**Hand-over note: servo motor for postal bagging machines**

I visited a national postal operator that is renewing the machines that bag and wrap parcels in its sorting centres. It wants a compact AC servo motor for film feeds and sealing jaws. The tender is for 5,000 motors a year over four years.

**Duty**
- 2.0 Nm continuous at 3000 rpm (630 W), 2.2 Nm at standstill, 6.6 Nm peak.
- 600 N radial belt pull at the middle of the shaft end. Bearings to last 20,000 h at full speed.
- Cogging at most 3 % of standstill torque, or the film shows marks.

**Fit to the machine**
- IEC flange FF115: pilot 95 j6, four 10 mm holes on a 115 mm circle, bolted from behind.
- Plain shaft end 19 k6 x 40 with an M6 centre hole. Hubs up to 60 mm across stop at the shaft's shoulder in the flange plane and must turn freely.
- Motors sit side by side at 120 mm pitch. At most 210 mm behind the flange face, and 95 mm from the axis to the top of the motor's connectors, with the cables unplugged.
- At most 6 kg; one fitter holds it overhead.

**Existing cables and amplifiers**
- 400 V three-phase supply; seven-pin VG95234 size 16S connector.
- Two-pole resolver, 7 V at 10 kHz, and a thermistor input, on a ten-pin MIL-DTL-26482 size 12 connector.

**Surroundings**
- Paper dust and splashed cleaning water: IP64. Air up to 40 °C. No fan, because dust blocks it.
- Some stations bolt an oil-filled gearbox to the flange; its oil must stay out.

**Service**
- The operator's own workshops change the resolver and the rear bearing without soldering.
- Public rules forbid tying spares to one supplier, so bearings and shaft seal must be catalogue sizes.

**Price**
Bids are scored mainly on price. We need about EUR 400 per motor, with tooling spread over the contract. Processes and suppliers are open.

The designer's answer:

## What the duty asks of the motor

- **Power:** 2.0 Nm × 314 rad/s = 628 W.
- **Belt pull:** 600 N acts 41.5 mm ahead of the front bearing's middle, and the bearings are 109.5 mm apart. The front one carries 600 × (1 + 41.5/109.5) = 827 N, the rear one 227 N.
- **Heat:** full torque at standstill without a fan. Nearly all heat leaves through the body and flange.
- **Contract:** 20,000 motors in four years pay for casting dies, an extrusion die and lamination tools, but not for much machining from solid.

## Choices that set the layout

| Question | Taken | Rejected | Reason |
|---|---|---|---|
| Motor type | Brushless, surface magnets | Induction | An induction rotor also heats at standstill, with no fan to help |
| Body | Extruded housing between two cast shields | One cast barrel | At 1° draft over 84 mm, a 3.4 mm groove between fins closes by 2.9 mm |
| | | Milled from bar | 105 × 105 × 84 mm is 2.5 kg of aluminium, mostly chips; the price forbids it |
| Body material | Aluminium | Cast iron | The frame is an estimated 1.7 kg; in iron it would be about 4.6 kg and the motor near 8 kg |
| Cogging | Two magnet rings, offset | Skewed stator | Skewed slots need twisted liners, and the sheets could not share one straight key groove |
| Front bearing | 6205 | 6204 | 6204: (12.7/0.827)³ million turns = 20,100 h, with nothing in hand |

The body is 105 mm square. Its lengths are 46 (front shield), 84 (housing), 41 (rear shield) and 15 mm (cover), 186 mm in all.

## Torque from a 44 mm stack

The stator has 24 slots and the rotor 8 poles. The stator bore is 50 mm and the rotor 49 mm over its glass band, so the gap is 0.5 mm. Twelve coils of 100 turns, four in series per phase, give an estimated 310 V between lines at 3000 rpm, below the 400 V supply. That means √3 × 310/314 = 1.7 Nm/A: 1.3 A at standstill and 3.9 A at peak. In 0.5 mm wire, 1.3 A is 6.6 A/mm².

Each coil spans three slots. Half the coil ends are pushed outward and half inward, so they cross in two tiers, with tape round each end and a film ring between.

Cogging repeats every 15°. The two magnet rings therefore stand 7.5° apart. The rotor sheet's keying tongue sits 3.75° off the pole, so one stamping serves both packs and the second is turned over. The offset costs 1 − cos 15° = 3 % of torque.

## Keeping the shaft true under the belt

The 6205 is held both ways and fixes the shaft end. With a rating of 14 kN it lasts (14/0.827)³ million turns, or 27,000 h. The 6203 at the rear must slide: at 60 K of warming, aluminium outgrows steel by 109.5 × 11×10⁻⁶ × 60 = 0.07 mm. A wave spring presses it forward with about 100 N, which also seats the front bearing on its shoulder and is too small beside 827 N to shorten its life.

The shaft's most stressed section is the 18.4 mm grinding relief at the shoulder. There, 600 N × 20 mm gives 20 MPa in bending. Tripled by a sharp notch it is 60 MPa, low against C45's fatigue strength of about 250 MPa.

## Clamping and centring the body

Four M6 tie rods pull the shields onto the housing. At 6 Nm each gives 6/(0.2 × 0.006) = 5 kN, or 250 MPa on the thread's 20.1 mm². At 60 K of warming the aluminium adds up to 160 MPa; class 8.8 yields at 640 MPa. Together they hold 20 kN × 0.15 × 0.045 m = 135 Nm by friction, against 6.6 Nm. They run outside the O-rings, so their holes need no seals.

Spigots of 86.98 mm in bores of 87 mm centre the rotor. The stator is shrunk in by 0.08 mm. Running heat takes most of that, so the stack is also bonded and keyed.

## Dust, water and gearbox oil

O-rings of 1.5 mm cord are pressed to 1.15 mm at both housing joints and the cover. Flat gaskets seal the receptacles. A 24 × 40 × 7 lip seal faces the gearbox oil. Seal and boss lie at least 2 mm behind the flange plane, clear of a hub.

## Getting the cables out

Set directly on the housing, the power receptacle's contacts would end about 3 mm above the bound coil ends, too close to turn a lead. A riser lifts it and holds a loop of slack. The receptacle's rim ends 83.5 mm from the axis. Earth has its own lug on bare metal inside the riser.

The feedback receptacle sits on a pad on the rear shield. Resolver and thermistors each have a small plug in the rear chamber. No lead moves while the motor runs.

## Pieces, materials and processes

| Piece | Material | Process | What the process asks |
|---|---|---|---|
| Front and rear shields | A356 | Gravity die cast, machined | Suits the thick flange and pad; draft, machining stock |
| Housing | 6063-T6 | Extruded, sawn, bored | One section throughout |
| Rear cover, riser | A380 | Die cast, machined | Even walls, draft |
| Stator and rotor sheets | M400-50A | Stamped | Flat 0.5 mm sheets |
| Shaft | C45 | Turned, hardened at the seal, ground | Reliefs at shoulders |
| Tie rods | 23MnB4 | Cold headed, threads rolled | Collar and socket formed on wire |
| Rotor end plates | 6061-T6 | Turned | Round form |
| Liners, separators | PET film | Die cut, formed hot | Strip with simple bends |
| Slot wedges | PET film | Thermoformed | Open U |
| Resolver clamps | S235 | Stamped | Flat blank |
| Gaskets | NBR | Die cut | Flat outline |

Bearings, rings, seals, magnets, resolver, thermistors, receptacles and screws are bought. A frameless resolver needs no coupling or bearings of its own.

## Assembly and repair

1. Wind and impregnate the stator; drop it into the heated housing.
2. Build, band and balance the rotor. Press the rear bearing on last, by its inner ring.
3. Fit the front bearing in its shield and press the rotor in, with a sleeve behind the inner ring so that no force passes the balls.
4. Run the tie rods home, lower the housing over the rotor, pass the thermistor plug through the rear shield, and tighten the nuts crosswise.
5. Fit riser, receptacles and resolver; set the resolver's zero; close the cover and press in the shaft seal.

For repair, the cover comes off, the plugs part, and the resolver lifts out once its nut and clamps are off. The tie-rod nuts then free the rear shield, which slides off the bearing. The new bearing is pressed on with the shaft's drive end on the anvil, so that the front bearing takes none of the force.

## Check against the brief

| Target | Verdict |
|---|---|
| 2.0 / 2.2 / 6.6 Nm, 3000 rpm, 40 °C air, no fan | To be tested, also at standstill with one phase at its crest, 1.3 × √2 = 1.8 A; winding estimated at 108 °C, against 130 °C for its film |
| 600 N, 20,000 h | Fatigue life met by calculation: 27,000 h. Grease life isn't shown: it halves with every 15 K above about 70 °C, so it must be worked out and the grease chosen to suit |
| Cogging ≤ 3 % | To be tested; estimate 1 % |
| Pitch 120, length 210, height 95 mm | Met: 105, 186, 83.5 mm |
| 6 kg | Met: 5.0 kg |
| Flange, shaft end, free hub | Met: pilot 95 mm, four 10 mm holes on 115 mm with room behind for M8 × 20 bolts, shaft end 19 × 40 mm with M6; seal and boss stay 2 mm behind the flange plane, clear of the hub; the pilot is 3.0 mm high, as in FF115, because one 0.5 mm higher could touch bottom in a shallow recess before the flange seats |
| Supply, resolver, thermistors, connectors | Resolver and connector types met, bought as specified; voltage under load is open until the winding's drop is added to the 310 V; the operator must give the cables' pin assignment and the thermistor type that the amplifiers need |
| IP64, gearbox oil | To be tested |
| Resolver and rear bearing without soldering | Met; the resolver's zero must be set again |
| Catalogue bearings and seal | Met: 6205, 6203, DIN 3760 |
| 5,000 a year, EUR 400 | Not costed: quotes for parts and tooling are needed before release; served by extrusion, castings, one rotor sheet for both packs, and no body part machined from solid |

**Weak spots**
- The cover seats on rim and screw bosses at once; their levels can differ by about 0.04 mm. One of the two must be set back.
- A tight pair of shield spigots needs the tie rods to draw it home.
- Nothing stops the squeeze of the upper riser gasket and the feedback gasket except screw torque; both need metal stops, which the model lacks.
- PET film limits the winding to about 130 °C, though the wire could go higher.
- The housing may reach about 89 °C and needs a guard where people can touch it. None is drawn yet; the operator must be asked who fits it.
- Many machined edges on shields and cover are drawn sharp and need deburring.

design.py (build123d, millimetres) builds the pieces and their assembly, and ends with product, the parts list, where each made piece names the folder of its shop programs. Its other words: bodies: what moves as one, the first standing still; joins: how the copies of a body hold; joints: a tree, each at 0 in the pose drawn; flexible: thin and springy; cables: drawn only; order: each copy with the way it comes from, and how far; show: about six seconds of the product at work; stands: false if it is held, hung or bolted down; mounted: what a wall, door or bench holds; part_of: the larger machine; yearly: how many are made in a year; spec: the ratings, loads, sizes and flows of such a product; drives: what moves each axis. Part 1 of 2:

FILE: design.py
"""Brushless AC servo motor, 105 mm frame, 2 Nm at 3000 rpm, with resolver."""

from functools import cache
from math import cos, degrees, hypot, radians, sin, sqrt, tan

from build123d import *


# Round pieces are built along their own z, which is the motor's axis, pointing to the rear; their y is up.
# A station (..._AT) is a distance along the axis from the flange face.

# ---- Frame
HALF = 52.5  # 105 square, over flange and fins
HOUSING_AT, HOUSING_L, REAR_L, COVER_L = 46, 84, 41, 15
REAR_AT = HOUSING_AT + HOUSING_L
COVER_AT = REAR_AT + REAR_L
BACK_AT = COVER_AT + COVER_L
STOCK, SHIELD_STOCK = 0.5, 1  # on faces that are machined: of pressure die castings, and of the two gravity die castings
LEAD_IN = 0.5
QUARTERS = (0, 90, 180, 270)
DIAGONALS = (45, 135, 225, 315)

# ---- Fins, slots and corner channels, the same on all four sides
FIN_PITCH, FIN_T, INNER_FINS = 6, 2.6, 5
FIN_FIELD = 21.2  # to the outer face of the two thick fins
GROOVE_W, GROOVE_FLOOR = FIN_PITCH - FIN_T, 47.5
THICK_FIN_IN = INNER_FINS * FIN_PITCH / 2 + GROOVE_W / 2
FLUTES, FLUTE_PITCH, FLUTE_R, FLUTE_DEPTH = 3, 1.1, 0.4, 0.25  # along each flank of the housing's fins
SLOT_OUT, SLOT_FLOOR, SLOT_LIP, SLOT_UNDERCUT = 29.8, 43.5, 48.3, 1.6
LIP_OUT, CHANNEL_FLAT = 35, 59.2  # a channel's flat is measured along the diagonal
LIP_FOOT = CHANNEL_FLAT * sqrt(2) - LIP_OUT
ROD_CIRCLE_R, ROD_THREAD, ROD_HOLE = 51, 6, 6.6
ROD_WAY = 8.2  # through the housing; the rods' collars clock it
LUG_FOOT = [(20, 20), (SLOT_FLOOR, 20), (SLOT_FLOOR, LIP_OUT), (LIP_OUT, SLOT_FLOOR), (20, SLOT_FLOOR)]  # the slots' floors at a shield's corner

# ---- Spigots: each carries an O-ring that a rebate in the mating face squeezes
SPIGOT_D, SPIGOT_L, COVER_SPIGOT_D, COVER_SPIGOT_L = 87, 4, 80, 3
SPIGOT_PLAY, COVER_PLAY = 0.02, 0.06  # the shields centre the rotor, so theirs is a transition fit that the tie rods draw home; the cover slips on
CORD, REBATE_W, REBATE_DEPTH = 1.5, 2.1, 1.15
RING_STRETCH = 1  # a ring's bore is so much under its spigot, so that it stays there while the joint is closed
ROOM_R = 41  # round the coil ends

# ---- Front shield; the flange is IEC 60072 FF115: pilot 95 j6, four holes of 10 on a circle of 115
FLANGE_T, FLANGE_CORNER_R, FLANGE_EDGE = 10, 69, 1
PILOT_D, PILOT_H, PILOT_RING_R = 95, 3, 43
RECESS_AT = 2  # all that is fixed inside the pilot stays this far behind the shaft's shoulder, and so clear of a hub
BOLT_CIRCLE_R, BOLT_HOLE, BOLT_SEAT_AT = 57.5, 10, 9.6
BOLT_SEAT_D = 16.5  # for an ISO 7089 M8 washer, 16 across
NECK_R, NECK_FLARE_AT, NECK_RING_AT = 40.5, 28, 39
FRONT_FIN_LOW, FRONT_FIN_HIGH, FRONT_FIN_KNEE_AT, FRONT_FIN_EDGE = 49.6, 52.3, 40, 0.8
SEAM_W, SEAM_H = 1, 0.2  # the ridge that two slides leave where they meet
FRONT_FIN_GROWTH = 0.15  # a side, so that the tips fill
FRONT_LUG_TIP, FRONT_LUG_SLOPE, ROD_TAP_L = 2, 24, 14
ROD_RELIEF_D, ROD_RELIEF_L = 6.4, 1.2  # clears a rod's neck, so that its collar seats
SEAL_TRACK_D, SEAL_D, SEAL_W = 24, 40, 7  # DIN 3760; bearing and retaining ring pass over the track
SEAL_THROAT_D = 36  # lets the opened retaining ring through
SEAL_AT = RECESS_AT + LEAD_IN
SEAL_END_AT = SEAL_AT + SEAL_W
FRONT_BEARING = (25, 52, 15)  # 6205
FRONT_BEARING_AT, FRONT_HUB_R, FRONT_HUB_END_AT, FRONT_WEB = 14, 30, 35, (8, 13)
FRONT_RELIEF_D, FRONT_RELIEF_AT = 46, 11.5  # clears the inner ring and its retaining ring
BORE_RING_T, BORE_GROOVE_D, BORE_GROOVE_W = 2, 55, 2.15  # DIN 472, 52 x 2
RIB_T, NECK_WALL = 3.5, 6

# ---- Housing, riser and power receptacle (VG95234 size 16S: flange 32.5, holes on a square of 24.6)
EXTRUDED_BORE = 82
KEY_ANGLE, KEY_GROOVE_W, KEY_GROOVE_R = 225, 4.4, 43.4  # a groove from end to end, which guides and keys the stator
RISER_AT, RISER_W, RISER_H, RISER_CORNER, RISER_BORE = 108.5, 32, 15.7, 3, 26
RISER_FLOOR, POCKET_W = 47.2, 33
POWER_FLANGE, POWER_FLANGE_T, POWER_HOLES = 32.5, 3.2, 24.6
POWER_GASKET_T, POWER_GASKET_FITTED = 2, 1.6  # sheet of 60 Shore A, to ISO 3302-1 ST1
POWER_SEAT = RISER_FLOOR + RISER_H + 2 * POWER_GASKET_FITTED
POWER_SHELL_D, POWER_LAND_D, POWER_BORE, POWER_SHELL_H, POWER_TAIL_D, POWER_TAIL_L = 27.4, 23, 20.4, 14.2, 22, 5
POWER_PIN_D, POWER_PIN_CIRCLE_R = 1.6, 4.8
LEAD_HOLE_AT, LEAD_HOLE_D, EARTH_SCREW_AT = 116.3, 8, 104.5  # the lead hole opens behind the coil ends, in reach from the housing's open end
LEDGE_T, LEDGE_GAP, FOOT_D, RISER_SCREW_Y, POWER_THREAD_L = 3.5, 12.6, 24.6, 9.6, 6.5  # two ledges inside the riser take its screws
M3_CLEAR, M4_CLEAR = 3.4, 4.5

# ---- Rear shield and feedback receptacle (MIL-DTL-26482 size 12: flange 26.2, holes on a square of 20.6)
BARREL_R, BARREL_FRONT_R, REAR_RING_L, REAR_LUG_TIP, REAR_LUG_SLOPE = 45.2, 45.8, 7.4, 3.2, 28
REAR_FIN_LOW, REAR_FIN_KNEE, REAR_FIN_DRAFT = 48.4, 12, 0.55
REAR_FIN_GROWTH = 0.4  # a side, at the housing end, so that the drafted fins still fill at the cover
SCOOP_R, SCOOP_BLEND, REAR_LUG_EDGE = 7.6, 3, 1  # a scoop clears a 10 mm socket, ISO 2725, 14.5 across
PAD_H, FEEDBACK_AT, FEEDBACK_PORT_D, FEEDBACK_THREAD_L = 48, 155.5, 18, 6.2
FEEDBACK_FLANGE, FEEDBACK_FLANGE_T, FEEDBACK_HOLES = 26.2, 1.6, 20.6
FEEDBACK_GASKET_W, FEEDBACK_GASKET_T, FEEDBACK_GASKET_FITTED = 27.2, 1.5, 1.2
FEEDBACK_SEAT = PAD_H + FEEDBACK_GASKET_FITTED
FEEDBACK_SHELL_D, FEEDBACK_BORE, FEEDBACK_SHELL_H, FEEDBACK_TAIL_D, FEEDBACK_TAIL_L = 19, 16, 11, 17.2, 7
FEEDBACK_PIN_D, FEEDBACK_PIN_PITCH, FEEDBACK_ROW_PITCH = 1, 3.3, 3
STRAP_HOLE_Y, STRAP_HOLE_Z, STRAP_THREAD_L = 25.4, 3.8, 5  # takes an outer earth strap
REAR_BEARING = (17, 40, 12)  # 6203
REAR_BEARING_AT, WAVE_GAP, WAVE_T, REAR_HUB_R = 125, 2, 0.4, 24
WAVE_WALL, WAVES, WAVE_SLIT = 3.4, 4, 6  # the slit is in degrees
REAR_WALL = (REAR_BEARING_AT + REAR_BEARING[2] + WAVE_GAP - REAR_AT, 13)
REAR_WALL_BORE, CHAMBER_R, SENSOR_HOLE_D, SENSOR_HOLE_R = 32, 39.2, 7.5, 34  # the thermistors' plug passes the hole's grommet
SOCKET_AT, SOCKET_SEAT_R, SOCKET_SEAT_DRAFT = 156, 38.2, 1.4  # a flat on each side of the resolver chamber carries a socket
RESOLVER_PLUG_ANGLE, THERMISTOR_PLUG_ANGLE = 0, 180
RESOLVER_AT, RESOLVER_D, RESOLVER_BODY_D, RESOLVER_L, RESOLVER_FLANGE_T = 144, 52.4, 49.4, 24, 3  # size 21
RESOLVER_ROTOR_D, RESOLVER_BORE = 29, 12
CLAMP_AT = RESOLVER_AT + RESOLVER_FLANGE_T
CLAMP_ANGLES, CLAMP_R, CLAMP_W, CLAMP_L, CLAMP_T = (20, 160, 270), 30, 9, 10, 2.5
CLAMP_PAD_R, CLAMP_HEEL_R, CLAMP_RELIEF = 31, 33.2, 0.3  # a clamp bridges from its heel to the resolver's flange

# ---- Rear cover
COVER_FLAT_R, COVER_SLOPE, COVER_CROWN, COVER_FIN_CORNER, COVER_DRAFT = 27, 16, 0.4, 4, 1.2
COVER_RIM_L, COVER_RIM_EDGE, GROOVE_END_R = 6.2, 4, 29
EAR_R, EAR_IN, EAR_EDGE = 42.8, 17, 2
COVER_SCREW_R, COVER_SINK_D, COVER_SINK_DEPTH = 36.9, 8.2, 5.2
COVER_WALL, COVER_BOSS_R, COVER_THREAD_L = 3, 4.6, 9.5

# ---- Stator: 24 slots, 8 poles, twelve coils of 100 turns of 0.5 mm wire in star
STACK_AT, SHEETS, SHEET_T = 56, 88, 0.5
STACK_L = SHEETS * SHEET_T
STACK_END_AT = STACK_AT + STACK_L
STATOR_D, STATOR_BORE = 85, 50
SHRINK_FIT = 0.08  # running heat takes most of it, so the stack is also bonded in and keyed
KEY_W, KEY_R = KEY_GROOVE_W - 0.4, KEY_GROOVE_R - 0.25  # a nose on every sheet
SLOTS, POLES, COIL_SPAN = 24, 8, 3
SLOT_ANGLE = 360 / SLOTS
TOOTH_W, SLOT_MOUTH, TOOTH_TIP_R, SLOT_ROOT_R, SLOT_CORNER = 3.4, 2, 26, 37.9, 2.8  # a round root, so that the liner takes one fold
WELD_NOTCHES, WELD_NOTCH_R = 6, 1.2
LINER_T, LINER_OUT = 0.25, 3
WEDGE_T, WEDGE_LAP = 0.25, 3  # its legs lie inside the liner's
WRAP_T, WRAP_LAP = 0.2, 2  # phase insulation round each coil end, which runs down over the liners
SEPARATOR_R, SEPARATOR_T, SEPARATOR_PROUD = 32.2, 0.25, 2
INNER_TIER, OUTER_TIER = (26.3, SEPARATOR_R - WRAP_T), (SEPARATOR_R + SEPARATOR_T + WRAP_T, 37.5)  # copper stays 3 or more off housing and shields
COIL_CROSS, COIL_END_L, COIL_GAP = 9, 17, 0.7  # the gap between neighbours takes both their wraps
COILS = SLOTS // 2
BINDING_T, BINDING_W = 0.3, 6

# ---- Rotor
MAGNET_D, MAGNET_T, MAGNET_ARC, BAND_T = 48.4, 3, 39, 0.3  # the arc cancels the cogging that the skew leaves
MAGNET_L = STACK_L / 2
CORE_D = MAGNET_D - 2 * MAGNET_T
SKEW = SLOT_ANGLE / 2  # between the two magnet rings, against cogging
CORE_SEAT_D, COLLAR_D = 26, 30
KEYWAY_W, KEYWAY_FLOOR, TONGUE_PLAY = 5, 11.2, 0.1
SIDE_MARK_R, SIDE_MARK_ANGLE = 0.8, 45  # a notch in the bore tells a pack's two sides apart
END_PLATE_T, PLATE_GRIP, BAND_OVER = 5, 0.06, 3
BALANCE_HOLES, BALANCE_HOLE_D, BALANCE_CIRCLE_R = 6, 3, 19

# ---- Shaft; its end is IEC 60072 19 k6 x 40, plain, with its shoulder in the flange's plane and a DIN 332 M6 centre hole
SHAFT_D, SHAFT_L, SHAFT_THREAD, SHAFT_THREAD_L = 19, 40, 6, 16
SHAFT_CENTRE_D, TAIL_CENTRE_D = 9.6, 4
SHAFT_RING_T, SHAFT_GROOVE_D, SHAFT_GROOVE_W = 1.2, 23.9, 1.3  # DIN 471, 25 x 1.2
REAR_SHOULDER_D = 22
LIP_LEAD_IN, BEARING_LEAD_IN = 2, 1  # lengths of two cones, each half as high as long
RELIEF_W, RELIEF_DEPTH, BEARING_GRIP, BEARING_PLAY = 2, 0.3, 0.01, 0.02
TAIL_THREAD, TAIL_PITCH, TAIL_RELIEF_D, TAIL_THREAD_AT, TAIL_END_AT = 10, 0.75, 8.8, 167, 175

# ---- Tie rods and their nuts
ROD_WIRE, ROD_L, ROD_STUB, ROD_THREAD_L = 5.35, 110, 10, 14  # the stub, up to the collar, fills the front shield's lug
ROD_COLLAR_D, ROD_COLLAR_L, ROD_SOCKET_AF, ROD_SOCKET_L = 7.8, 2, 2.5, 3
ROD_AT = HOUSING_AT - ROD_STUB
SPLIT_WASHER_D, SPLIT_WASHER_T, NUT_AF, NUT_HEX_L, NUT_L = 11.8, 1.6, 10, 6, 10


def lean(length, angle):
    """How far a face that leans by angle moves over length."""
    return length * tan(radians(angle))


def polar(r, angle):
    return r * cos(radians(angle)), r * sin(radians(angle))


def outline(corners):
    """A face through corners (x, y) or (x, y, radius), counter-clockwise."""
    with BuildSketch(mode=Mode.PRIVATE) as plan:
        with BuildLine():
            Polyline(*[c[:2] for c in corners], close=True)
        make_face()
        for x, y, radius in (c for c in corners if len(c) == 3):
            fillet(plan.vertices().sort_by_distance((x, y, 0))[0], radius)
    face = plan.face()
    return face if face.normal_at().Z > 0 else -face


def turned(corners, arc=360):
    """A body of revolution about z, from its corners (r, z) or (r, z, radius)."""
    with BuildPart(mode=Mode.PRIVATE) as body:
        revolve(Plane.XZ * outline(corners), Axis.Z, arc)
    return body.part


def tube(inner_d, outer_d, z0, z1):
    return turned([(inner_d / 2, z0), (outer_d / 2, z0), (outer_d / 2, z1), (inner_d / 2, z1)])


def drafted(corners, z0, z1, angle):
    """A prism on corners at z0, whose sides lean in by angle toward z1."""
    with BuildPart(mode=Mode.PRIVATE) as body:
        extrude(Plane.XY.offset(z0) * outline(corners), amount=z1 - z0)
        draft(body.faces().filter_by(lambda f: abs(f.normal_at().Z) < 0.5), Plane((0, 0, z0), z_dir=(0, 0, z1 - z0)), angle)
    return body.part


def oblong(x0, x1, y0, y1):
    return [(x0, y0), (x1, y0), (x1, y1), (x0, y1)]


def square(side):
    return oblong(-side / 2, side / 2, -side / 2, side / 2)


def round_axis(shape, angles):
    return [shape.rotate(Axis.Z, angle, transform=True) for angle in angles]


def tapped(thread, pitch, length):
    """A blind tapped hole from z = 0 downward: the thread, the core hole beyond it and the drill's point."""
    core, depth = (thread - pitch) / 2, length + 2 * pitch
    return turned([(0, 0), (0, -depth - lean(core, 20)), (core, -depth), (core, -length), (thread / 2, -length), (thread / 2, 0)])


def fin_places():
    """Middle and thickness of the seven fins of one side, at their tips on the housing."""
    thick = [(side * (THICK_FIN_IN + FIN_FIELD) / 2, FIN_FIELD - THICK_FIN_IN) for side in (-1, 1)]
    return thick + [((k - (INNER_FINS - 1) / 2) * FIN_PITCH, FIN_T) for k in range(INNER_FINS)]


def lug_corners(tip_in=0.0):
    """A shield's corner, which continues the housing's channel; tip_in drafts its two lips for a slide."""
    half = [(SLOT_FLOOR - 10, SLOT_OUT - 3 * tip_in), (HALF, SLOT_OUT + tip_in), (HALF, LIP_OUT - tip_in), (LIP_FOOT, LIP_OUT, 0.6)]
    return half + [(y, x, *radius) for x, y, *radius in half[::-1]]


def screw_boss(wall_r, z0, z1):
    """A boss for a cover screw, tied to the wall and drafted from z0 to its face at z1."""
    w = COVER_BOSS_R + lean(abs(z1 - z0), 1.5)
    return drafted([(COVER_SCREW_R - w, -w, w - 0.5), (wall_r, -w), (wall_r, w), (COVER_SCREW_R - w, w, w - 0.5)], z0, z1, 1.5)


def spigot_seat(d, length, z, way):
    """Corners (r, z) of the rebate and bore that take a spigot, from a face at z inward along way."""
    r = d / 2
    return [(r + REBATE_W, z), (r + REBATE_W, z + way * REBATE_DEPTH), (r + 0.3, z + way * REBATE_DEPTH),
            (r, z + way * (REBATE_DEPTH + 0.3)), (r, z + way * (length + 0.3))]


def spigot(d, length, z, way, play=SPIGOT_PLAY):
    """Corners (r, z) of a spigot that stands on a face at z along way, from its root to its chamfered end."""
    r = (d - play) / 2
    return [(r, z), (r, z + way * (length - LEAD_IN)), (r - LEAD_IN, z + way * length)]


# ======== Front shield: gravity die cast; four slides form the fins and meet on the diagonals

def flange_side():
    """Corners (r, z) of the machined flange face and pilot, from the pilot's end outward."""
    r = PILOT_D / 2
    return [(PILOT_RING_R - 1, -PILOT_H), (r - LEAD_IN, -PILOT_H), (r, LEAD_IN - PILOT_H), (r, 0), (FLANGE_CORNER_R + 1, 0)]


def seal_bore():
    r = SEAL_D / 2
    return [(r + 1, SEAL_AT - 1), (r, SEAL_AT), (r, SEAL_END_AT), (SEAL_THROAT_D / 2, SEAL_END_AT), (SEAL_THROAT_D / 2, FRONT_RELIEF_AT + 1)]


def front_bearing_bore():
    r = FRONT_BEARING[1] / 2
    return [(r + 1.5, FRONT_HUB_END_AT + 0.5), (r, FRONT_HUB_END_AT - 1), (r, FRONT_BEARING_AT), (FRONT_RELIEF_D / 2, FRONT_BEARING_AT),
            (FRONT_RELIEF_D / 2, FRONT_RELIEF_AT), (SEAL_THROAT_D / 2 - 1, FRONT_RELIEF_AT)]


@cache
def front_shield_casting():
    face, back = -SHIELD_STOCK, HOUSING_AT + SHIELD_STOCK
    pilot_end, spigot_end = -PILOT_H - SHIELD_STOCK, HOUSING_AT + SPIGOT_L + SHIELD_STOCK
    web0, web1 = FRONT_WEB
    seal_r, throat_r, relief_r, seat_r = (d / 2 - SHIELD_STOCK for d in (SEAL_D, SEAL_THROAT_D, FRONT_RELIEF_D, FRONT_BEARING[1]))
    neck_in, boss_r, seal_floor = NECK_R - NECK_WALL, SEAL_D / 2 + 4, SEAL_END_AT - SHIELD_STOCK
    with BuildPart() as shield:
        # Flange: a square with its corners cut round; its back is drafted for the slides
        with BuildSketch(Plane.XY.offset(face)):
            Rectangle(2 * HALF, 2 * HALF)
            Circle(FLANGE_CORNER_R, mode=Mode.INTERSECT)
        extrude(amount=2 * FLANGE_T)
        add(turned([(0, face), (2 * HALF, face), (2 * HALF, FLANGE_T - lean(2 * HALF - BOLT_CIRCLE_R, 1.2)),
                    (0, FLANGE_T + lean(BOLT_CIRCLE_R, 1.2))]), mode=Mode.INTERSECT)
        fillet([e for e in shield.edges() if e.bounding_box().min.Z > FLANGE_T / 2 and hypot((e @ 0.5).X, (e @ 0.5).Y) > 50], FLANGE_EDGE)
        # Pilot, neck and spigot
        add(turned([(0, pilot_end), (PILOT_D / 2 + SHIELD_STOCK, pilot_end), (PILOT_D / 2 + SHIELD_STOCK + 0.15, face), (NECK_R, 1), (NECK_R, NECK_FLARE_AT),
                    (GROOVE_FLOOR, NECK_RING_AT), (GROOVE_FLOOR, back), (SPIGOT_D / 2 + SHIELD_STOCK + 0.15, back),
                    (SPIGOT_D / 2 + SHIELD_STOCK, spigot_end), (0, spigot_end)]))
        # Fins, rising toward the housing; the thin ones have rounded tips
        with BuildPart(mode=Mode.PRIVATE) as fins:
            root, grow = 30, lean(HALF - 30, 1)
            for x, t in fin_places():
                tip = t / 2 + FRONT_FIN_GROWTH
                extrude(Plane.XY.offset(FLANGE_T / 2) * outline([(x - tip - grow, root), (x + tip + grow, root), (x + tip, HALF), (x - tip, HALF)]), amount=back - FLANGE_T / 2)
            extrude(Plane.YZ * outline([(0, 0), (FRONT_FIN_LOW - 0.9, 0), (FRONT_FIN_HIGH, FRONT_FIN_KNEE_AT), (FRONT_FIN_HIGH, back), (0, back)]),
                    amount=HALF, both=True, mode=Mode.INTERSECT)
            fillet([e for e in fins.edges() if e.bounding_box().min.Y > GROOVE_FLOOR and e.bounding_box().size.Z > 1 and abs(e.center().X) < THICK_FIN_IN - 1], FRONT_FIN_EDGE)
        add(round_axis(fins.part, QUARTERS))
        # Lugs for the tie rods, bevelled toward their lips
        with BuildPart(mode=Mode.PRIVATE) as lug:
            extrude([Plane.XY.offset(back) * outline(c) for c in (lug_corners(tip_in=0.1), LUG_FOOT)], amount=NECK_FLARE_AT - back)
            tip = HOUSING_AT - FRONT_LUG_TIP
            for plane in (Plane.XZ, Plane.YZ):
                extrude(plane * outline([(0, tip - lean(HALF, FRONT_LUG_SLOPE)), (HALF + 5, tip + lean(5, FRONT_LUG_SLOPE)), (HALF + 5, back + 1), (0, back + 1)]),
                        amount=2 * HALF, both=True, mode=Mode.INTERSECT)
        add(round_axis(lug.part, QUARTERS))
        # Seams along the diagonals, on the neck and across the lugs
        lug_front = tip - lean(HALF - CHANNEL_FLAT / sqrt(2), FRONT_LUG_SLOPE)
        for r, z0, z1 in ((NECK_R, FLANGE_T, NECK_FLARE_AT + 1), (CHANNEL_FLAT, lug_front + 0.3, back)):
            with BuildSketch(Plane.XY.offset(z0)):
                add(round_axis(outline([(r - SEAM_H, -SEAM_W), (r + SEAM_H, 0), (r - SEAM_H, SEAM_W)]), DIAGONALS))
            extrude(amount=z1 - z0)
        # Recess in the pilot, cored bore, and the room for the coil ends round the bearing hub
        add(turned([(0, pilot_end), (PILOT_RING_R, pilot_end), (PILOT_RING_R - 0.4, RECESS_AT, 1), (neck_in, RECESS_AT, 1), (neck_in - 0.6, web0, 1.5), (boss_r + 0.6, web0, 1.5),
                    (boss_r, RECESS_AT), (seal_r, RECESS_AT), (seal_r - 0.4, seal_floor), (throat_r - 0.2, seal_floor), (throat_r, FRONT_RELIEF_AT + SHIELD_STOCK),
                    (relief_r - 0.2, FRONT_RELIEF_AT + SHIELD_STOCK), (relief_r, FRONT_BEARING_AT + SHIELD_STOCK), (seat_r - 0.5, FRONT_BEARING_AT + SHIELD_STOCK),
                    (seat_r + 0.2, FRONT_HUB_END_AT), (FRONT_HUB_R - 0.3, FRONT_HUB_END_AT, 1), (FRONT_HUB_R + 0.5, web1, 1.5), (neck_in - 0.2, web1, 1.5),
                    (neck_in + 0.4, NECK_FLARE_AT + 1), (ROOM_R - 0.5, NECK_FLARE_AT + 7), (ROOM_R, spigot_end), (0, spigot_end)]), mode=Mode.SUBTRACT)
        # Ribs, staggered on the two sides of the web
        add(round_axis(drafted(oblong(FRONT_HUB_R - 2, neck_in + 2.5, -RIB_T / 2 - 0.4, RIB_T / 2 + 0.4), web1 - 1, NECK_FLARE_AT - 3, 2), range(0, 360, 45)))
        add(round_axis(drafted(oblong(boss_r - 1, neck_in + 1, -RIB_T / 2 - 0.2, RIB_T / 2 + 0.2), web0 + 1, RECESS_AT + 1, 2.5), [22.5 + 45 * k for k in range(8)]))
    return shield.part


def make_front_shield():
    far, groove_at = FLANGE_CORNER_R + 1, FRONT_BEARING_AT + FRONT_BEARING[2]
    with BuildPart() as shield:
        add(front_shield_casting())
        add(turned([*flange_side(), (far, -6), (PILOT_RING_R - 1, -6)]), mode=Mode.SUBTRACT)
        add(turned([(0, SEAL_AT - 1), *seal_bore(), (0, FRONT_RELIEF_AT + 1)]), mode=Mode.SUBTRACT)
        add(turned([(0, FRONT_HUB_END_AT + 0.5), *front_bearing_bore(), (0, FRONT_RELIEF_AT)]), mode=Mode.SUBTRACT)
        add(tube(0, BORE_GROOVE_D, groove_at, groove_at + BORE_GROOVE_W), mode=Mode.SUBTRACT)
        add(turned([(far, HOUSING_AT), *spigot(SPIGOT_D, SPIGOT_L, HOUSING_AT, 1), (ROOM_R - 1, HOUSING_AT + SPIGOT_L), (ROOM_R - 1, 60), (far, 60)]), mode=Mode.SUBTRACT)
        with Locations((0, 0, BOLT_SEAT_AT)), PolarLocations(BOLT_CIRCLE_R, 4, 45):
            Cylinder(BOLT_SEAT_D / 2, 2, align=(Align.CENTER, Align.CENTER, Align.MIN), mode=Mode.SUBTRACT)
            Cylinder(BOLT_HOLE / 2, FLANGE_T + 1, align=(Align.CENTER, Align.CENTER, Align.MAX), mode=Mode.SUBTRACT)
        with Locations((0, 0, HOUSING_AT)), PolarLocations(ROD_CIRCLE_R, 4, 45):
            CounterBoreHole(ROD_THREAD / 2, ROD_RELIEF_D / 2, ROD_RELIEF_L, ROD_TAP_L)
    return shield.part


# ======== Housing: a length of finned extrusion

def housing_corners():
    """The extrusion's outline as corners (x, y, radius), counter-clockwise."""
    half = []
    for k in range((INNER_FINS + 1) // 2):
        x = (k + 0.5) * FIN_PITCH
        half += [(x - GROOVE_W / 2, HALF, 0.4), (x - GROOVE_W / 2, GROOVE_FLOOR, 1.2), (x + GROOVE_W / 2, GROOVE_FLOOR, 1.2), (x + GROOVE_W / 2, HALF, 0.4)]
    near, far = FIN_FIELD - SLOT_UNDERCUT, SLOT_OUT + SLOT_UNDERCUT
    half += [(FIN_FIELD, HALF, 0.4), (FIN_FIELD, SLOT_LIP, 0.4), (near, SLOT_LIP, 0.6), (near, SLOT_FLOOR, 0.6), (far, SLOT_FLOOR, 0.6), (far, SLOT_LIP, 0.6),
             (SLOT_OUT, SLOT_LIP, 0.4), (SLOT_OUT, HALF, 0.4), (LIP_OUT, HALF, 0.4), (LIP_OUT, LIP_FOOT, 0.6)]
    side = half[::-1] + [(-x, y, r) for x, y, r in half]
    corners = []
    for _ in QUARTERS:
        corners += side
        side = [(-y, x, r) for x, y, r in side]
    return corners


@cache
def housing_section():
    corners = housing_corners()
    with BuildSketch() as section:
        with BuildLine():
            FilletPolyline(*[c[:2] for c in corners], radius=[c[2] for c in corners], close=True)
        make_face()
        flanks = [(k - INNER_FINS / 2) * FIN_PITCH + side * (GROOVE_W / 2 + FLUTE_DEPTH - FLUTE_R) for k in range(INNER_FINS + 1) for side in (-1, 1)]
        with PolarLocations(0, 4), Locations(*[(x, HALF - (k + 1) * FLUTE_PITCH) for x in flanks for k in range(FLUTES)]):
            Circle(FLUTE_R, mode=Mode.SUBTRACT)
        Circle(EXTRUDED_BORE / 2, mode=Mode.SUBTRACT)
        with PolarLocations(KEY_GROOVE_R, 1, KEY_ANGLE):
            RectangleRounded(KEY_GROOVE_W, KEY_GROOVE_W, 0.4, align=(Align.MAX, Align.CENTER), mode=Mode.SUBTRACT)
        with PolarLocations(ROD_CIRCLE_R, 4, 45):
            Circle(ROD_WAY / 2, mode=Mode.SUBTRACT)
    return section.sketch


def housing_front_bore():
    """Spigot seat and stator seat, which ends at a shoulder."""
    seat, r, end = spigot_seat(SPIGOT_D, SPIGOT_L, 0, 1), STATOR_D / 2, STACK_END_AT - HOUSING_AT
    return [*seat, (r + LEAD_IN, seat[-1][1]), (r, seat[-1][1] + 1), (r, end), (EXTRUDED_BORE / 2 - 0.5, end)]


def housing_rear_bore():
    seat = spigot_seat(SPIGOT_D, SPIGOT_L, HOUSING_L, -1)
    return [*seat, (EXTRUDED_BORE / 2 - 0.5, seat[-1][1])]


RISER_SCREWS = [(0, side * RISER_SCREW_Y) for side in (-1, 1)]
SEAT_SCREWS = [*RISER_SCREWS, (EARTH_SCREW_AT - RISER_AT, 0)]  # all inside the gasket


def make_housing():
    floor = Plane((0, RISER_FLOOR, RISER_AT - HOUSING_AT), x_dir=(0, 0, 1), z_dir=(0, 1, 0))
    with BuildPart() as housing:
        extrude(housing_section(), amount=HOUSING_L, dir=(0, 0, 1))
        for bore in (housing_front_bore(), housing_rear_bore()):
            add(turned([(0, bore[0][1]), *bore, (0, bore[-1][1])]), mode=Mode.SUBTRACT)
        with BuildSketch(floor):
            RectangleRounded(POCKET_W, POCKET_W, RISER_CORNER)
        extrude(amount=HALF, mode=Mode.SUBTRACT)
        with Locations(floor):
            with Locations((LEAD_HOLE_AT - RISER_AT, 0)):
                Hole(LEAD_HOLE_D / 2, 11)
            with Locations(*SEAT_SCREWS):
                Hole(3 / 2, 11)
    return housing.part


# ======== Rear shield: gravity die cast, drawn along the axis

def rear_bearing_bore():
    r, mouth = (REAR_BEARING[1] + BEARING_PLAY) / 2, REAR_BEARING_AT - REAR_AT - 1
    return [(r + 1.5, mouth - 0.5), (r, mouth + 1), (r, REAR_WALL[0]), (REAR_WALL_BORE / 2 - 1, REAR_WALL[0])]


def cover_seat():
    seat = spigot_seat(COVER_SPIGOT_D, COVER_SPIGOT_L - 0.3, REAR_L, -1)
    return [*seat, (COVER_SCREW_R - COVER_BOSS_R - 1, seat[-1][1])]


def resolver_seat():
    r, floor = RESOLVER_D / 2 + 0.02, RESOLVER_AT - REAR_AT
    top = floor + RESOLVER_FLANGE_T
    return [(r + 1, top + 1.5), (r + 1, top - 0.3), (r, top - 1.3), (r, floor), (r - 3, floor)]


@cache
def rear_shield_casting():
    face, end = -SHIELD_STOCK, REAR_L + SHIELD_STOCK
    spigot_end, hub_end = -SPIGOT_L - SHIELD_STOCK, REAR_BEARING_AT - REAR_AT - 1
    wall0, wall1 = REAR_WALL
    seat_r, ring_r = REAR_BEARING[1] / 2 - SHIELD_STOCK, RESOLVER_D / 2 - SHIELD_STOCK
    floor = RESOLVER_AT - REAR_AT
    ring_top, pad_top = floor + RESOLVER_FLANGE_T - 0.8, floor + RESOLVER_FLANGE_T + SHIELD_STOCK
    with BuildPart() as shield:
        # Spigot and ring
        add(turned([(0, hub_end), (REAR_HUB_R, hub_end), (REAR_HUB_R, spigot_end), (SPIGOT_D / 2 + SHIELD_STOCK, spigot_end), (SPIGOT_D / 2 + SHIELD_STOCK + 0.15, face), (GROOVE_FLOOR + 0.2, face),
                    (GROOVE_FLOOR, REAR_RING_L), (0, REAR_RING_L)]))
        # Barrel, with blended scoops for the nuts and the socket that tightens them
        with BuildPart(mode=Mode.PRIVATE) as barrel:
            add(turned([(0, REAR_RING_L), (BARREL_FRONT_R, REAR_RING_L), (BARREL_R, end), (0, end)]).rotate(Axis.Z, 90))
            with Locations((0, 0, REAR_RING_L)), PolarLocations(ROD_CIRCLE_R, 4, 45):
                Cone(SCOOP_R, SCOOP_R + lean(end - REAR_RING_L, REAR_FIN_DRAFT), end - REAR_RING_L, align=(Align.CENTER, Align.CENTER, Align.MIN), mode=Mode.SUBTRACT)
            fillet([e for e in barrel.edges() if e.geom_type != GeomType.LINE and e.bounding_box().size.Z > 1], SCOOP_BLEND)
        add(barrel.part)
        # Fins on three sides, falling toward the cover; the pad on the fourth
        with BuildPart(mode=Mode.PRIVATE) as fins:
            for x, t in fin_places():
                add(drafted(oblong(x - t / 2 - REAR_FIN_GROWTH, x + t / 2 + REAR_FIN_GROWTH, 30, HALF + 1), face, end, REAR_FIN_DRAFT))
            extrude(Plane.YZ * outline([(0, face), (HALF, face), (HALF - 0.15, REAR_FIN_KNEE), (REAR_FIN_LOW, end), (0, end)]), amount=HALF, both=True, mode=Mode.INTERSECT)
        add(round_axis(fins.part, QUARTERS[1:]))
        add(drafted(oblong(-FIN_FIELD - REAR_FIN_GROWTH, FIN_FIELD + REAR_FIN_GROWTH, 30, PAD_H + SHIELD_STOCK + 0.4), face, end, REAR_FIN_DRAFT))
        # Lugs under the cap nuts
        with BuildPart(mode=Mode.PRIVATE) as lug:
            add(drafted(lug_corners(), face, REAR_RING_L, 1.5))
            for plane in (Plane.XZ, Plane.YZ):
                extrude(plane * outline([(0, -1), (HALF + 1, -1), (HALF + 1, REAR_LUG_TIP - lean(1, REAR_LUG_SLOPE)), (0, REAR_LUG_TIP + lean(HALF, REAR_LUG_SLOPE))]),
                        amount=2 * HALF, both=True, mode=Mode.INTERSECT)
            fillet([e for e in lug.edges() if e.bounding_box().min.Z > REAR_LUG_TIP - 1 and e.center().X + e.center().Y > LIP_OUT + LIP_FOOT - 1], REAR_LUG_EDGE)
            add(drafted(LUG_FOOT, face, REAR_RING_L, 1.5))
        add(round_axis(lug.part, QUARTERS))
        # Room round the bearing hub, cored bore, and the resolver chamber
        add(turned([(0, hub_end - 1), (ROOM_R + 0.2, hub_end - 1), (ROOM_R - 0.6, wall0, 1.5), (REAR_HUB_R + 0.7, wall0, 1.5), (REAR_HUB_R - 0.1, hub_end), (seat_r + 0.2, hub_end),
                    (seat_r - 0.4, wall0 - SHIELD_STOCK), (REAR_WALL_BORE / 2, wall0 - SHIELD_STOCK), (REAR_WALL_BORE / 2 + 0.3, wall1), (ring_r - 1.7, wall1), (ring_r - 1.5, floor + SHIELD_STOCK),
                    (ring_r - 0.2, floor + SHIELD_STOCK), (ring_r, ring_top), (ring_r + 4, ring_top), (ring_r + 4.3, wall1, 1), (CHAMBER_R - 0.7, wall1, 1.5),
                    (CHAMBER_R, end), (0, end)]), mode=Mode.SUBTRACT)
        # Flats for the sockets, bosses for the cover screws and the resolver clamps, and ribs to the hub
        flat_r = SOCKET_SEAT_R - lean(SOCKET_AT - REAR_AT - wall1 + 1, SOCKET_SEAT_DRAFT)
        add(round_axis(drafted(oblong(flat_r, CHAMBER_R + 3, -12, 12), wall1 - 1, end, SOCKET_SEAT_DRAFT), (RESOLVER_PLUG_ANGLE, THERMISTOR_PLUG_ANGLE)))
        add(round_axis(screw_boss(CHAMBER_R + 2.5, wall1 - 1, REAR_L - COVER_SPIGOT_L + SHIELD_STOCK), DIAGONALS))
        with BuildPart(mode=Mode.PRIVATE) as pad:
            with Locations((CLAMP_PAD_R, 0, wall1 - 1)):
                Cone(4.6, 4.3, pad_top - wall1 + 1, align=(Align.CENTER, Align.CENTER, Align.MIN))
        add(round_axis(pad.part, CLAMP_ANGLES))
        with Locations((0, 0, wall0 - 1)), PolarLocations(COVER_SCREW_R - 0.5, 4, 45):
            Cone(3, 2.4, 17, align=(Align.CENTER, Align.CENTER, Align.MIN), mode=Mode.SUBTRACT)  # the bosses are cored from the front
        add(round_axis(drafted(oblong(REAR_HUB_R - 1.5, ROOM_R + 1.5, -RIB_T / 2 - 0.3, RIB_T / 2 + 0.3), wall0 + 1, 0, 2.5), range(0, 360, 60)))
    return shield.part


def make_rear_shield():
    far, inner, clamp_top = FLANGE_CORNER_R, ROOM_R - 1, CLAMP_AT - REAR_AT
    pad = Plane((0, PAD_H, FEEDBACK_AT - REAR_AT), x_dir=(0, 0, 1), z_dir=(0, 1, 0))
    with BuildPart() as shield:
        add(rear_shield_casting())
        add(turned([(far, 0), *spigot(SPIGOT_D, SPIGOT_L, 0, -1), (inner, -SPIGOT_L), (inner, -8), (far, -8)]), mode=Mode.SUBTRACT)
        for bore in (rear_bearing_bore(), cover_seat(), resolver_seat()):
            add(turned([(0, bore[0][1]), *bore, (0, bore[-1][1])]), mode=Mode.SUBTRACT)
        add(tube(0, 2 * far, REAR_L, REAR_L + 2), mode=Mode.SUBTRACT)
        with BuildSketch(pad):
            Rectangle(3 * REAR_L, 2 * FIN_FIELD + 2)
        extrude(amount=3, mode=Mode.SUBTRACT)
        with Locations(pad):
            Hole(FEEDBACK_PORT_D / 2, 11)
            with GridLocations(FEEDBACK_HOLES, FEEDBACK_HOLES, 2, 2):
                add(tapped(3, 0.5, FEEDBACK_THREAD_L), mode=Mode.SUBTRACT)
        with Locations((0, 0, REAR_RING_L)), PolarLocations(ROD_CIRCLE_R, 4, 45):
            Hole(ROD_HOLE / 2, REAR_RING_L + 0.2)
        with Locations((0, 0, REAR_L - COVER_SPIGOT_L)), PolarLocations(COVER_SCREW_R, 4, 45):
            add(tapped(4, 0.7, COVER_THREAD_L), mode=Mode.SUBTRACT)
        for reach, level in ((CLAMP_PAD_R + 5, clamp_top), (CLAMP_HEEL_R, clamp_top - CLAMP_RELIEF)):
            with BuildSketch(Plane.XY.offset(level)):
                add(round_axis(outline(oblong(RESOLVER_BODY_D / 2, reach, -5, 5)), CLAMP_ANGLES))
            extrude(amount=2 * SHIELD_STOCK, mode=Mode.SUBTRACT)
        with Locations(*[(*polar(CLAMP_R, a), clamp_top) for a in CLAMP_ANGLES]):
            Hole(3 / 2, 10)
        with Locations((0, SENSOR_HOLE_R, REAR_WALL[1])):
            Hole(SENSOR_HOLE_D / 2, 6)
        with Locations(Plane((-SLOT_FLOOR, STRAP_HOLE_Y, STRAP_HOLE_Z), z_dir=(-1, 0, 0))):
            add(tapped(4, 0.7, STRAP_THREAD_L), mode=Mode.SUBTRACT)
    return shield.part


# ======== Rear cover: die cast; its fins run over the rim and sink into a flat cone

@cache
def rear_cover_casting():
    face, spigot_end = -STOCK, -COVER_SPIGOT_L - STOCK
    cone = lambda r: COVER_L - lean(r - COVER_FLAT_R, COVER_SLOPE)
    rim_top = BARREL_R - 0.15 - COVER_RIM_EDGE
    with BuildPart() as cover:
        add(turned([(0, spigot_end), (COVER_SPIGOT_D / 2 + STOCK, spigot_end), (COVER_SPIGOT_D / 2 + STOCK + 0.1, face), (BARREL_R, face),
                    (BARREL_R - 0.15, COVER_RIM_L, COVER_RIM_EDGE), (rim_top - 1, COVER_RIM_L + 0.4), (GROOVE_END_R, cone(GROOVE_END_R) - 0.2),
                    (COVER_FLAT_R - 0.5, COVER_L), (0, COVER_L)]))
        with BuildPart(mode=Mode.PRIVATE) as fins:
            add(drafted(oblong(-25, 25, 5, REAR_FIN_LOW), face, COVER_L + 1, COVER_DRAFT))
            with BuildSketch(Plane.XZ):
                with BuildLine():
                    Polyline((COVER_FLAT_R, COVER_L), (0, COVER_L), (0, face), (60, face), (60, cone(60)))
                    SagittaArc((60, cone(60)), (COVER_FLAT_R, COVER_L), -COVER_CROWN)
                make_face()
            revolve(axis=Axis.Z, mode=Mode.INTERSECT)
            fillet(fins.edges().filter_by(lambda e: e.bounding_box().min.Y > REAR_FIN_LOW - 1 and e.bounding_box().min.Z > 3), COVER_FIN_CORNER)
            add(Part([drafted(oblong(x - t / 2 - 0.1, x + t / 2 + 0.1, 19, HALF), face, COVER_L + 1, COVER_DRAFT).solid() for x, t in fin_places()]), mode=Mode.INTERSECT)
        add(round_axis(fins.part, QUARTERS))
        # Ears that sink the screws
        with BuildPart(mode=Mode.PRIVATE) as ear:
            add(turned([(0, 1), (EAR_R + 0.3, 1), (EAR_R - 0.1, COVER_L, EAR_EDGE), (0, COVER_L)]))
            add(drafted(oblong(EAR_IN, HALF, EAR_IN, HALF), 0, COVER_L + 1, COVER_DRAFT), mode=Mode.INTERSECT)
        add(round_axis(ear.part, QUARTERS))
        # The hollow, with a boss under each ear
        hollow_r, ceiling = COVER_SPIGOT_D / 2 - COVER_WALL, COVER_L - COVER_WALL
        add(turned([(0, spigot_end), (hollow_r + 0.2, spigot_end), (hollow_r - 0.2, COVER_RIM_L - 2, 2), (COVER_FLAT_R - 0.5, ceiling, 3), (0, ceiling)]), mode=Mode.SUBTRACT)
        add(round_axis(screw_boss(hollow_r + 2, ceiling - 1, spigot_end), DIAGONALS))
        # Cored leads for the screw holes and their counterbores
        hole_r, sink_r, sink_floor = M4_CLEAR / 2 - 0.2, COVER_SINK_D / 2 - 0.3, COVER_L - COVER_SINK_DEPTH + STOCK
        with PolarLocations(COVER_SCREW_R, 4, 45):
            add(turned([(0, spigot_end), (hole_r, spigot_end), (hole_r - 0.4, sink_floor), (sink_r - 0.3, sink_floor), (sink_r, COVER_L), (0, COVER_L)]), mode=Mode.SUBTRACT)
    return cover.part


def make_rear_cover():
    far, inner = FLANGE_CORNER_R, COVER_SCREW_R - COVER_BOSS_R - 2
    with BuildPart() as cover:
        add(rear_cover_casting())
        add(turned([(far, 0), *spigot(COVER_SPIGOT_D, COVER_SPIGOT_L, 0, -1, COVER_PLAY), (inner, -COVER_SPIGOT_L), (inner, -8), (far, -8)]), mode=Mode.SUBTRACT)
        with Locations((0, 0, COVER_L)), PolarLocations(COVER_SCREW_R, 4, 45):
            CounterBoreHole(M4_CLEAR / 2, COVER_SINK_D / 2, COVER_SINK_DEPTH)
    return cover.part


# ======== Riser and gaskets, built upright

@cache
def riser_casting():
    z0, z1, ledge = -STOCK, RISER_H + STOCK, LEDGE_T - POWER_GASKET_FITTED
    with BuildPart() as riser:
        add(drafted([(*c, RISER_CORNER) for c in square(RISER_W + 0.4)], z0, z1, 1.3))
        # Bore, ledges and the feet under them
        add(turned([(0, ledge), (RISER_BORE / 2 - 0.15, ledge, 0.4), (RISER_BORE / 2 + 0.25, z1), (0, z1)]), mode=Mode.SUBTRACT)
        with BuildSketch(Plane.XY.offset(z0)):
            Circle(RISER_BORE / 2 - 0.6)
            Rectangle(RISER_W, LEDGE_GAP, mode=Mode.INTERSECT)
        extrude(amount=ledge - z0, mode=Mode.SUBTRACT)
        with BuildSketch(Plane.XY.offset(z0)):
            Circle(FOOT_D / 2 + STOCK)
            Rectangle(RISER_W, LEDGE_GAP, mode=Mode.SUBTRACT)
        extrude(amount=-POWER_GASKET_FITTED)
    return riser.part


def make_riser():
    """Its feet stand on the housing inside the gasket: they set its squeeze, and earth the riser."""
    with BuildPart() as riser:
        add(riser_casting())
        split(bisect_by=Plane.XY.offset(-POWER_GASKET_FITTED), keep=Keep.TOP)
        split(bisect_by=Plane.XY.offset(RISER_H), keep=Keep.BOTTOM)
        add(tube(FOOT_D, 2 * RISER_W, -LEDGE_T, 0), mode=Mode.SUBTRACT)
        with Locations(*RISER_SCREWS):
            Cylinder(M3_CLEAR / 2, 2 * LEDGE_T, mode=Mode.SUBTRACT)
        with Locations((0, 0, RISER_H)), GridLocations(POWER_HOLES, POWER_HOLES, 2, 2):
            add(tapped(3, 0.5, POWER_THREAD_L), mode=Mode.SUBTRACT)
    return riser.part


def flange_plate(width, corner, bore, holes, thickness):
    with BuildPart() as plate:
        with BuildSketch():
            RectangleRounded(width, width, corner)
            Circle(bore / 2, mode=Mode.SUBTRACT)
            with GridLocations(holes, holes, 2, 2):
                Circle(M3_CLEAR / 2, mode=Mode.SUBTRACT)
        extrude(amount=thickness)
    return plate.part


POWER_GASKET = (POWER_FLANGE, RISER_CORNER, RISER_BORE, POWER_HOLES, POWER_GASKET_T)
FEEDBACK_GASKET = (FEEDBACK_GASKET_W, 2.5, FEEDBACK_PORT_D, FEEDBACK_HOLES, FEEDBACK_GASKET_T)


def make_power_gasket():
    return flange_plate(*POWER_GASKET)


def make_feedback_gasket():
    return flange_plate(*FEEDBACK_GASKET)

# ======== Receptacles (bought), upright on the underside of their flanges

POWER_PINS = [(0, 0), *[polar(POWER_PIN_CIRCLE_R, a) for a in range(0, 360, 60)]]
FEEDBACK_PINS = [((k - (n - 1) / 2) * FEEDBACK_PIN_PITCH, row * FEEDBACK_ROW_PITCH) for row, n in ((-1, 3), (0, 4), (1, 3)) for k in range(n)]
BAYONETS = (30, 150, 270)
CUP_L = 2.5  # behind the inserts: crimp barrels on the power pins, solder cups on the feedback pins
POWER_RIB, FEEDBACK_RIB = (POWER_BORE + 1.6, 1, 2.5), (FEEDBACK_BORE + 1.4, 0.4, 1.3)  # diameter, from, to; each holds its insert in the shell
POWER_INSERT_H, FEEDBACK_INSERT_H = POWER_FLANGE_T + 2, FEEDBACK_FLANGE_T + 3


def make_power_shell():
    top, r = POWER_FLANGE_T + POWER_SHELL_H, POWER_SHELL_D / 2
    ramp = [(14, 2.5, 0.2), (-12, 0.5, -4.8), (-30, -2.4, -6.6), (-55, -4.7, -8), (-85, -6.1, -9.4), (-115, -6.5, -9.8)]  # angle; its roof and floor from the rim
    with BuildPart() as shell:
        add(flange_plate(POWER_FLANGE, RISER_CORNER, POWER_BORE, POWER_HOLES, POWER_FLANGE_T))
        add(turned([(POWER_BORE / 2, -POWER_TAIL_L), (POWER_TAIL_D / 2, -POWER_TAIL_L), (POWER_TAIL_D / 2, 1), (r, 1), (r, top - 1.2), (r - 0.6, top - 0.6),
                    (POWER_LAND_D / 2 + 0.3, top - 0.6), (POWER_LAND_D / 2, top), (POWER_BORE / 2, top)]))
        with BuildPart(mode=Mode.PRIVATE) as groove:
            loft([(Plane.XZ * outline(oblong(POWER_LAND_D / 2 - 1.5, r + 2, top + low, top + high))).rotate(Axis.Z, a) for a, high, low in ramp])
            with Locations(Plane((0, 0, top + (ramp[-1][1] + ramp[-1][2]) / 2 + 0.2), z_dir=(*polar(1, ramp[-1][0]), 0))):
                Cylinder(2, r + 2, align=(Align.CENTER, Align.CENTER, Align.MIN))
            add(tube(0, POWER_LAND_D + 0.1, 0, top + 5), mode=Mode.SUBTRACT)
        add(round_axis(groove.part, BAYONETS), mode=Mode.SUBTRACT)
        add(tube(0, *POWER_RIB), mode=Mode.SUBTRACT)
        with Locations((0, POWER_BORE / 2 - 0.2, top - 6.5)):
            Box(1.8, 2, 11)  # key
    return shell.part


def make_feedback_shell():
    top, r = FEEDBACK_FLANGE_T + FEEDBACK_SHELL_H, FEEDBACK_SHELL_D / 2
    with BuildPart() as shell:
        add(flange_plate(FEEDBACK_FLANGE, 2.5, FEEDBACK_BORE, FEEDBACK_HOLES, FEEDBACK_FLANGE_T))
        add(turned([(FEEDBACK_BORE / 2 - 1, -FEEDBACK_TAIL_L), (FEEDBACK_TAIL_D / 2, -FEEDBACK_TAIL_L), (FEEDBACK_TAIL_D / 2, 1), (r, 1), (r, top - 0.3), (r - 0.3, top),
                    (FEEDBACK_BORE / 2, top), (FEEDBACK_BORE / 2, 0), (FEEDBACK_BORE / 2 - 1, 0)]))
        add(tube(0, *FEEDBACK_RIB), mode=Mode.SUBTRACT)
        for angle, width in ((90, 3.3), (-15, 1.7), (-50, 1.7), (-125, 1.7), (175, 1.7)):  # keyways
            with Locations(Location((*polar(FEEDBACK_BORE / 2, angle), top), angle)):
                Box(1.3, width, 14, mode=Mode.SUBTRACT)
        for angle in BAYONETS:
            with Locations(Plane((*polar(r - 0.5, angle), top - 2.8), z_dir=(*polar(1, angle), 0))):
                Cylinder(1, 2.3, align=(Align.CENTER, Align.CENTER, Align.MIN))
                with Locations((0, 0, 2.3)):
                    Hole(0.4, 0.4)
                with Locations((0, 0, 0.5 + FEEDBACK_BORE / 2 - r)):
                    Torus(1, 0.3, mode=Mode.SUBTRACT)  # the stud is riveted from inside
    return shell.part


def insert(steps, pins, pin_d):
    with BuildPart() as body:
        for d, z0, z1 in steps:
            add(tube(0, d, z0, z1))
        with Locations(*pins):
            Hole(pin_d / 2)
    return body.part


def make_power_insert():
    return insert([(POWER_BORE, -POWER_TAIL_L, POWER_INSERT_H), POWER_RIB], POWER_PINS, POWER_PIN_D)


def make_feedback_insert():
    return insert([(FEEDBACK_BORE - 2, -FEEDBACK_TAIL_L, 0), (FEEDBACK_BORE, 0, FEEDBACK_INSERT_H), FEEDBACK_RIB], FEEDBACK_PINS, FEEDBACK_PIN_D)


def contact(d, tail, face, tip):
    """A pin with a round nose, held between its collar on the insert's face and its cup behind."""
    cup = d / 2 + 0.35
    return turned([(0, -tail - CUP_L), (cup, -tail - CUP_L), (cup, -tail), (d / 2, -tail), (d / 2, face), (cup, face), (d / 2, face + 0.5), (d / 2, tip, d / 2 - 0.1), (0, tip)])


def make_power_pin():
    return contact(POWER_PIN_D, POWER_TAIL_L, POWER_INSERT_H, POWER_FLANGE_T + POWER_SHELL_H - 1.8)


def make_feedback_pin():
    return contact(FEEDBACK_PIN_D, FEEDBACK_TAIL_L, FEEDBACK_INSERT_H, FEEDBACK_FLANGE_T + FEEDBACK_SHELL_H - 1.4)


# ======== Tie rods and fasteners

def make_tie_rod():
    """A stud of class 8.8 with rolled threads. A key in its socket runs it home on its collar; it then stands 7 into its nut, and 2 off the nut's floor."""
    r, wire, collar, c = ROD_THREAD / 2, ROD_WIRE / 2, ROD_COLLAR_D / 2, LEAD_IN
    neck, back, far = ROD_STUB - 1, ROD_STUB + ROD_COLLAR_L, ROD_L - ROD_THREAD_L
    with BuildPart() as rod:
        add(turned([(0, 0), (r, 0), (r, neck), (wire, neck), (wire, ROD_STUB), (collar, ROD_STUB), (collar, back - c), (collar - c, back), (wire, back),
                    (wire, far), (r, far), (r, ROD_L), (0, ROD_L)]))
        with BuildSketch(Plane.XY.offset(ROD_L)):
            RegularPolygon(ROD_SOCKET_AF / 2, 6, major_radius=False)
        extrude(amount=-ROD_SOCKET_L, mode=Mode.SUBTRACT)
    return rod.part


def make_cap_nut():
    corner = NUT_AF / sqrt(3)
    with BuildPart() as nut:
        with BuildSketch():
            RegularPolygon(corner, 6)
        extrude(amount=NUT_HEX_L)
        add(turned([(0, 0), (NUT_AF / 2, 0), (corner + 0.1, 0.5), (corner + 0.1, NUT_HEX_L - 0.5), (NUT_AF / 2, NUT_HEX_L), (0, NUT_HEX_L)]), mode=Mode.INTERSECT)
        add(turned([(0, 1), (NUT_AF / 2 - 0.15, 1), (NUT_AF / 2 - 0.15, NUT_L, 1), (0, NUT_L)]))
        add(tube(0, ROD_THREAD, 0, NUT_L - 1), mode=Mode.SUBTRACT)
    return nut.part


def make_split_washer():
    with BuildPart() as washer:
        add(tube(ROD_THREAD + 0.3, SPLIT_WASHER_D, 0, SPLIT_WASHER_T))
        with Locations((-SPLIT_WASHER_D / 2, 0, 0)):
            Box(SPLIT_WASHER_D / 2 + 1, 0.5, 3 * SPLIT_WASHER_T, mode=Mode.SUBTRACT)
    return washer.part


def cap_screw(d, length):
    """ISO 4762, M3 or M4."""
    head, socket = {3: (5.5, 2.5), 4: (7, 3)}[d]
    with BuildPart() as screw:
        add(turned([(0, -length), (0.38 * d, -length), (d / 2, 0.12 * d - length), (d / 2, 0), (head / 2, 0), (head / 2, 0.9 * d), (head / 2 - 0.1 * d, d), (0, d)]))
        with BuildSketch(Plane.XY.offset(d)):
            RegularPolygon(socket / 2, 6, major_radius=False)
        extrude(amount=-0.55 * d, mode=Mode.SUBTRACT)
    return screw.part


# ======== Stator. A slot lies along +x

SLOT_ANGLES = [(k + 0.5) * SLOT_ANGLE for k in range(SLOTS)]
COIL_SIDES = [side * COIL_SPAN * SLOT_ANGLE / 2 for side in (-1, 1)]


def slot_half(x, inset=0.0):
    """Half a slot's width at x, between teeth with parallel sides."""
    return lean(x, SLOT_ANGLE / 2) - (TOOTH_W / 2 + inset) / cos(radians(SLOT_ANGLE / 2))


def slot_corners():
    half = [(STATOR_BORE / 2 - 1, -SLOT_MOUTH / 2), (TOOTH_TIP_R, -SLOT_MOUTH / 2, 0.25), (TOOTH_TIP_R, -slot_half(TOOTH_TIP_R), 0.25), (SLOT_ROOT_R, -slot_half(SLOT_ROOT_R), SLOT_CORNER)]
    return half + [(x, -y, *radius) for x, y, *radius in half[::-1]]


def make_stator_sheet():
    with BuildPart() as sheet:
        with BuildSketch():
            Circle((STATOR_D + SHRINK_FIT) / 2)
            Circle(STATOR_BORE / 2, mode=Mode.SUBTRACT)
            add(round_axis(outline(slot_corners()), SLOT_ANGLES), mode=Mode.SUBTRACT)
            with PolarLocations(STATOR_D / 2, WELD_NOTCHES):
                Circle(WELD_NOTCH_R, mode=Mode.SUBTRACT)  # room for the weld beads
            with PolarLocations(KEY_R, 1, KEY_ANGLE):
                RectangleRounded(2, KEY_W, 0.25, align=(Align.MAX, Align.CENTER))
        extrude(amount=SHEET_T)
    return sheet.part


LINER_EDGE = TOOTH_TIP_R + WEDGE_T
WEDGE_EDGE = LINER_EDGE + WEDGE_LAP
LINER_L = STACK_L + 2 * LINER_OUT


def flank(x, inset, *radius):
    """A corner at x on a slot's flank, moved in by inset."""
    return (x, -slot_half(x, inset), *radius)


def both_flanks(half):
    return outline(half + [(x, -y, *radius) for x, y, *radius in half[::-1]])


def make_slot_liner():
    """A U that lines a slot down to the tooth tips."""
    with BuildPart() as liner:
        extrude(both_flanks([flank(SLOT_ROOT_R - LINER_T, LINER_T, SLOT_CORNER - LINER_T), flank(LINER_EDGE, LINER_T), flank(LINER_EDGE, 0), flank(SLOT_ROOT_R, 0, SLOT_CORNER)]),
                amount=LINER_L)
    return liner.part


def make_slot_wedge():
    """A U that shuts a slot: it rests on the tooth tips, and its legs lap the liner, so that the way from wire to iron is 3 long."""
    inside = LINER_T + WEDGE_T
    with BuildPart() as wedge:
        extrude(both_flanks([flank(TOOTH_TIP_R, LINER_T, 2 * WEDGE_T), flank(WEDGE_EDGE, LINER_T), flank(WEDGE_EDGE, inside), flank(LINER_EDGE, inside, WEDGE_T)]), amount=LINER_L)
    return wedge.part


def coil_end(tier, at_liner, grow=0.0):
    """One end of a coil, from the liners' ends outward, with z = 0 on the stack's face: two legs, and the bow that crosses the coils in the other tier."""
    r0, r1, span = tier[0] - grow, tier[1] + grow, COIL_SPAN * SLOT_ANGLE
    inset = (COIL_GAP - TOOTH_W) / 2 - grow + 0.05
    at_bow = both_flanks([flank(r0 + 0.05, inset, 1 + grow), flank(r1 - 0.25, inset, 1 + grow)])
    arc = span + SLOT_ANGLE - degrees((COIL_GAP - 2 * grow) / tier[1])
    with BuildPart(mode=Mode.PRIVATE) as leg:
        loft([Plane.XY.offset(LINER_OUT) * at_liner, Plane.XY.offset(COIL_CROSS) * at_bow], ruled=True)
    with BuildPart(mode=Mode.PRIVATE) as bow:
        add(turned(oblong(r0, r1, COIL_CROSS - grow, COIL_END_L + grow), arc))
        fillet(bow.edges().filter_by(GeomType.LINE).group_by(Axis.Z)[-1], 4.5 + grow)
        fillet([e for e in bow.edges() if e.bounding_box().max.Z > COIL_CROSS + 1 and abs(hypot(*tuple(e @ 0)[:2]) - hypot(*tuple(e @ 1)[:2])) < 1], 1 + grow)
    with BuildPart(mode=Mode.PRIVATE) as end:
        add(round_axis(leg.part, COIL_SIDES) + round_axis(bow.part, [-arc / 2]))
    return end.part


@cache
def copper_end(tier):
    return coil_end(tier, both_flanks([flank(LINER_EDGE, LINER_T, WEDGE_T), flank(SLOT_ROOT_R - LINER_T, LINER_T, SLOT_CORNER - LINER_T)]))
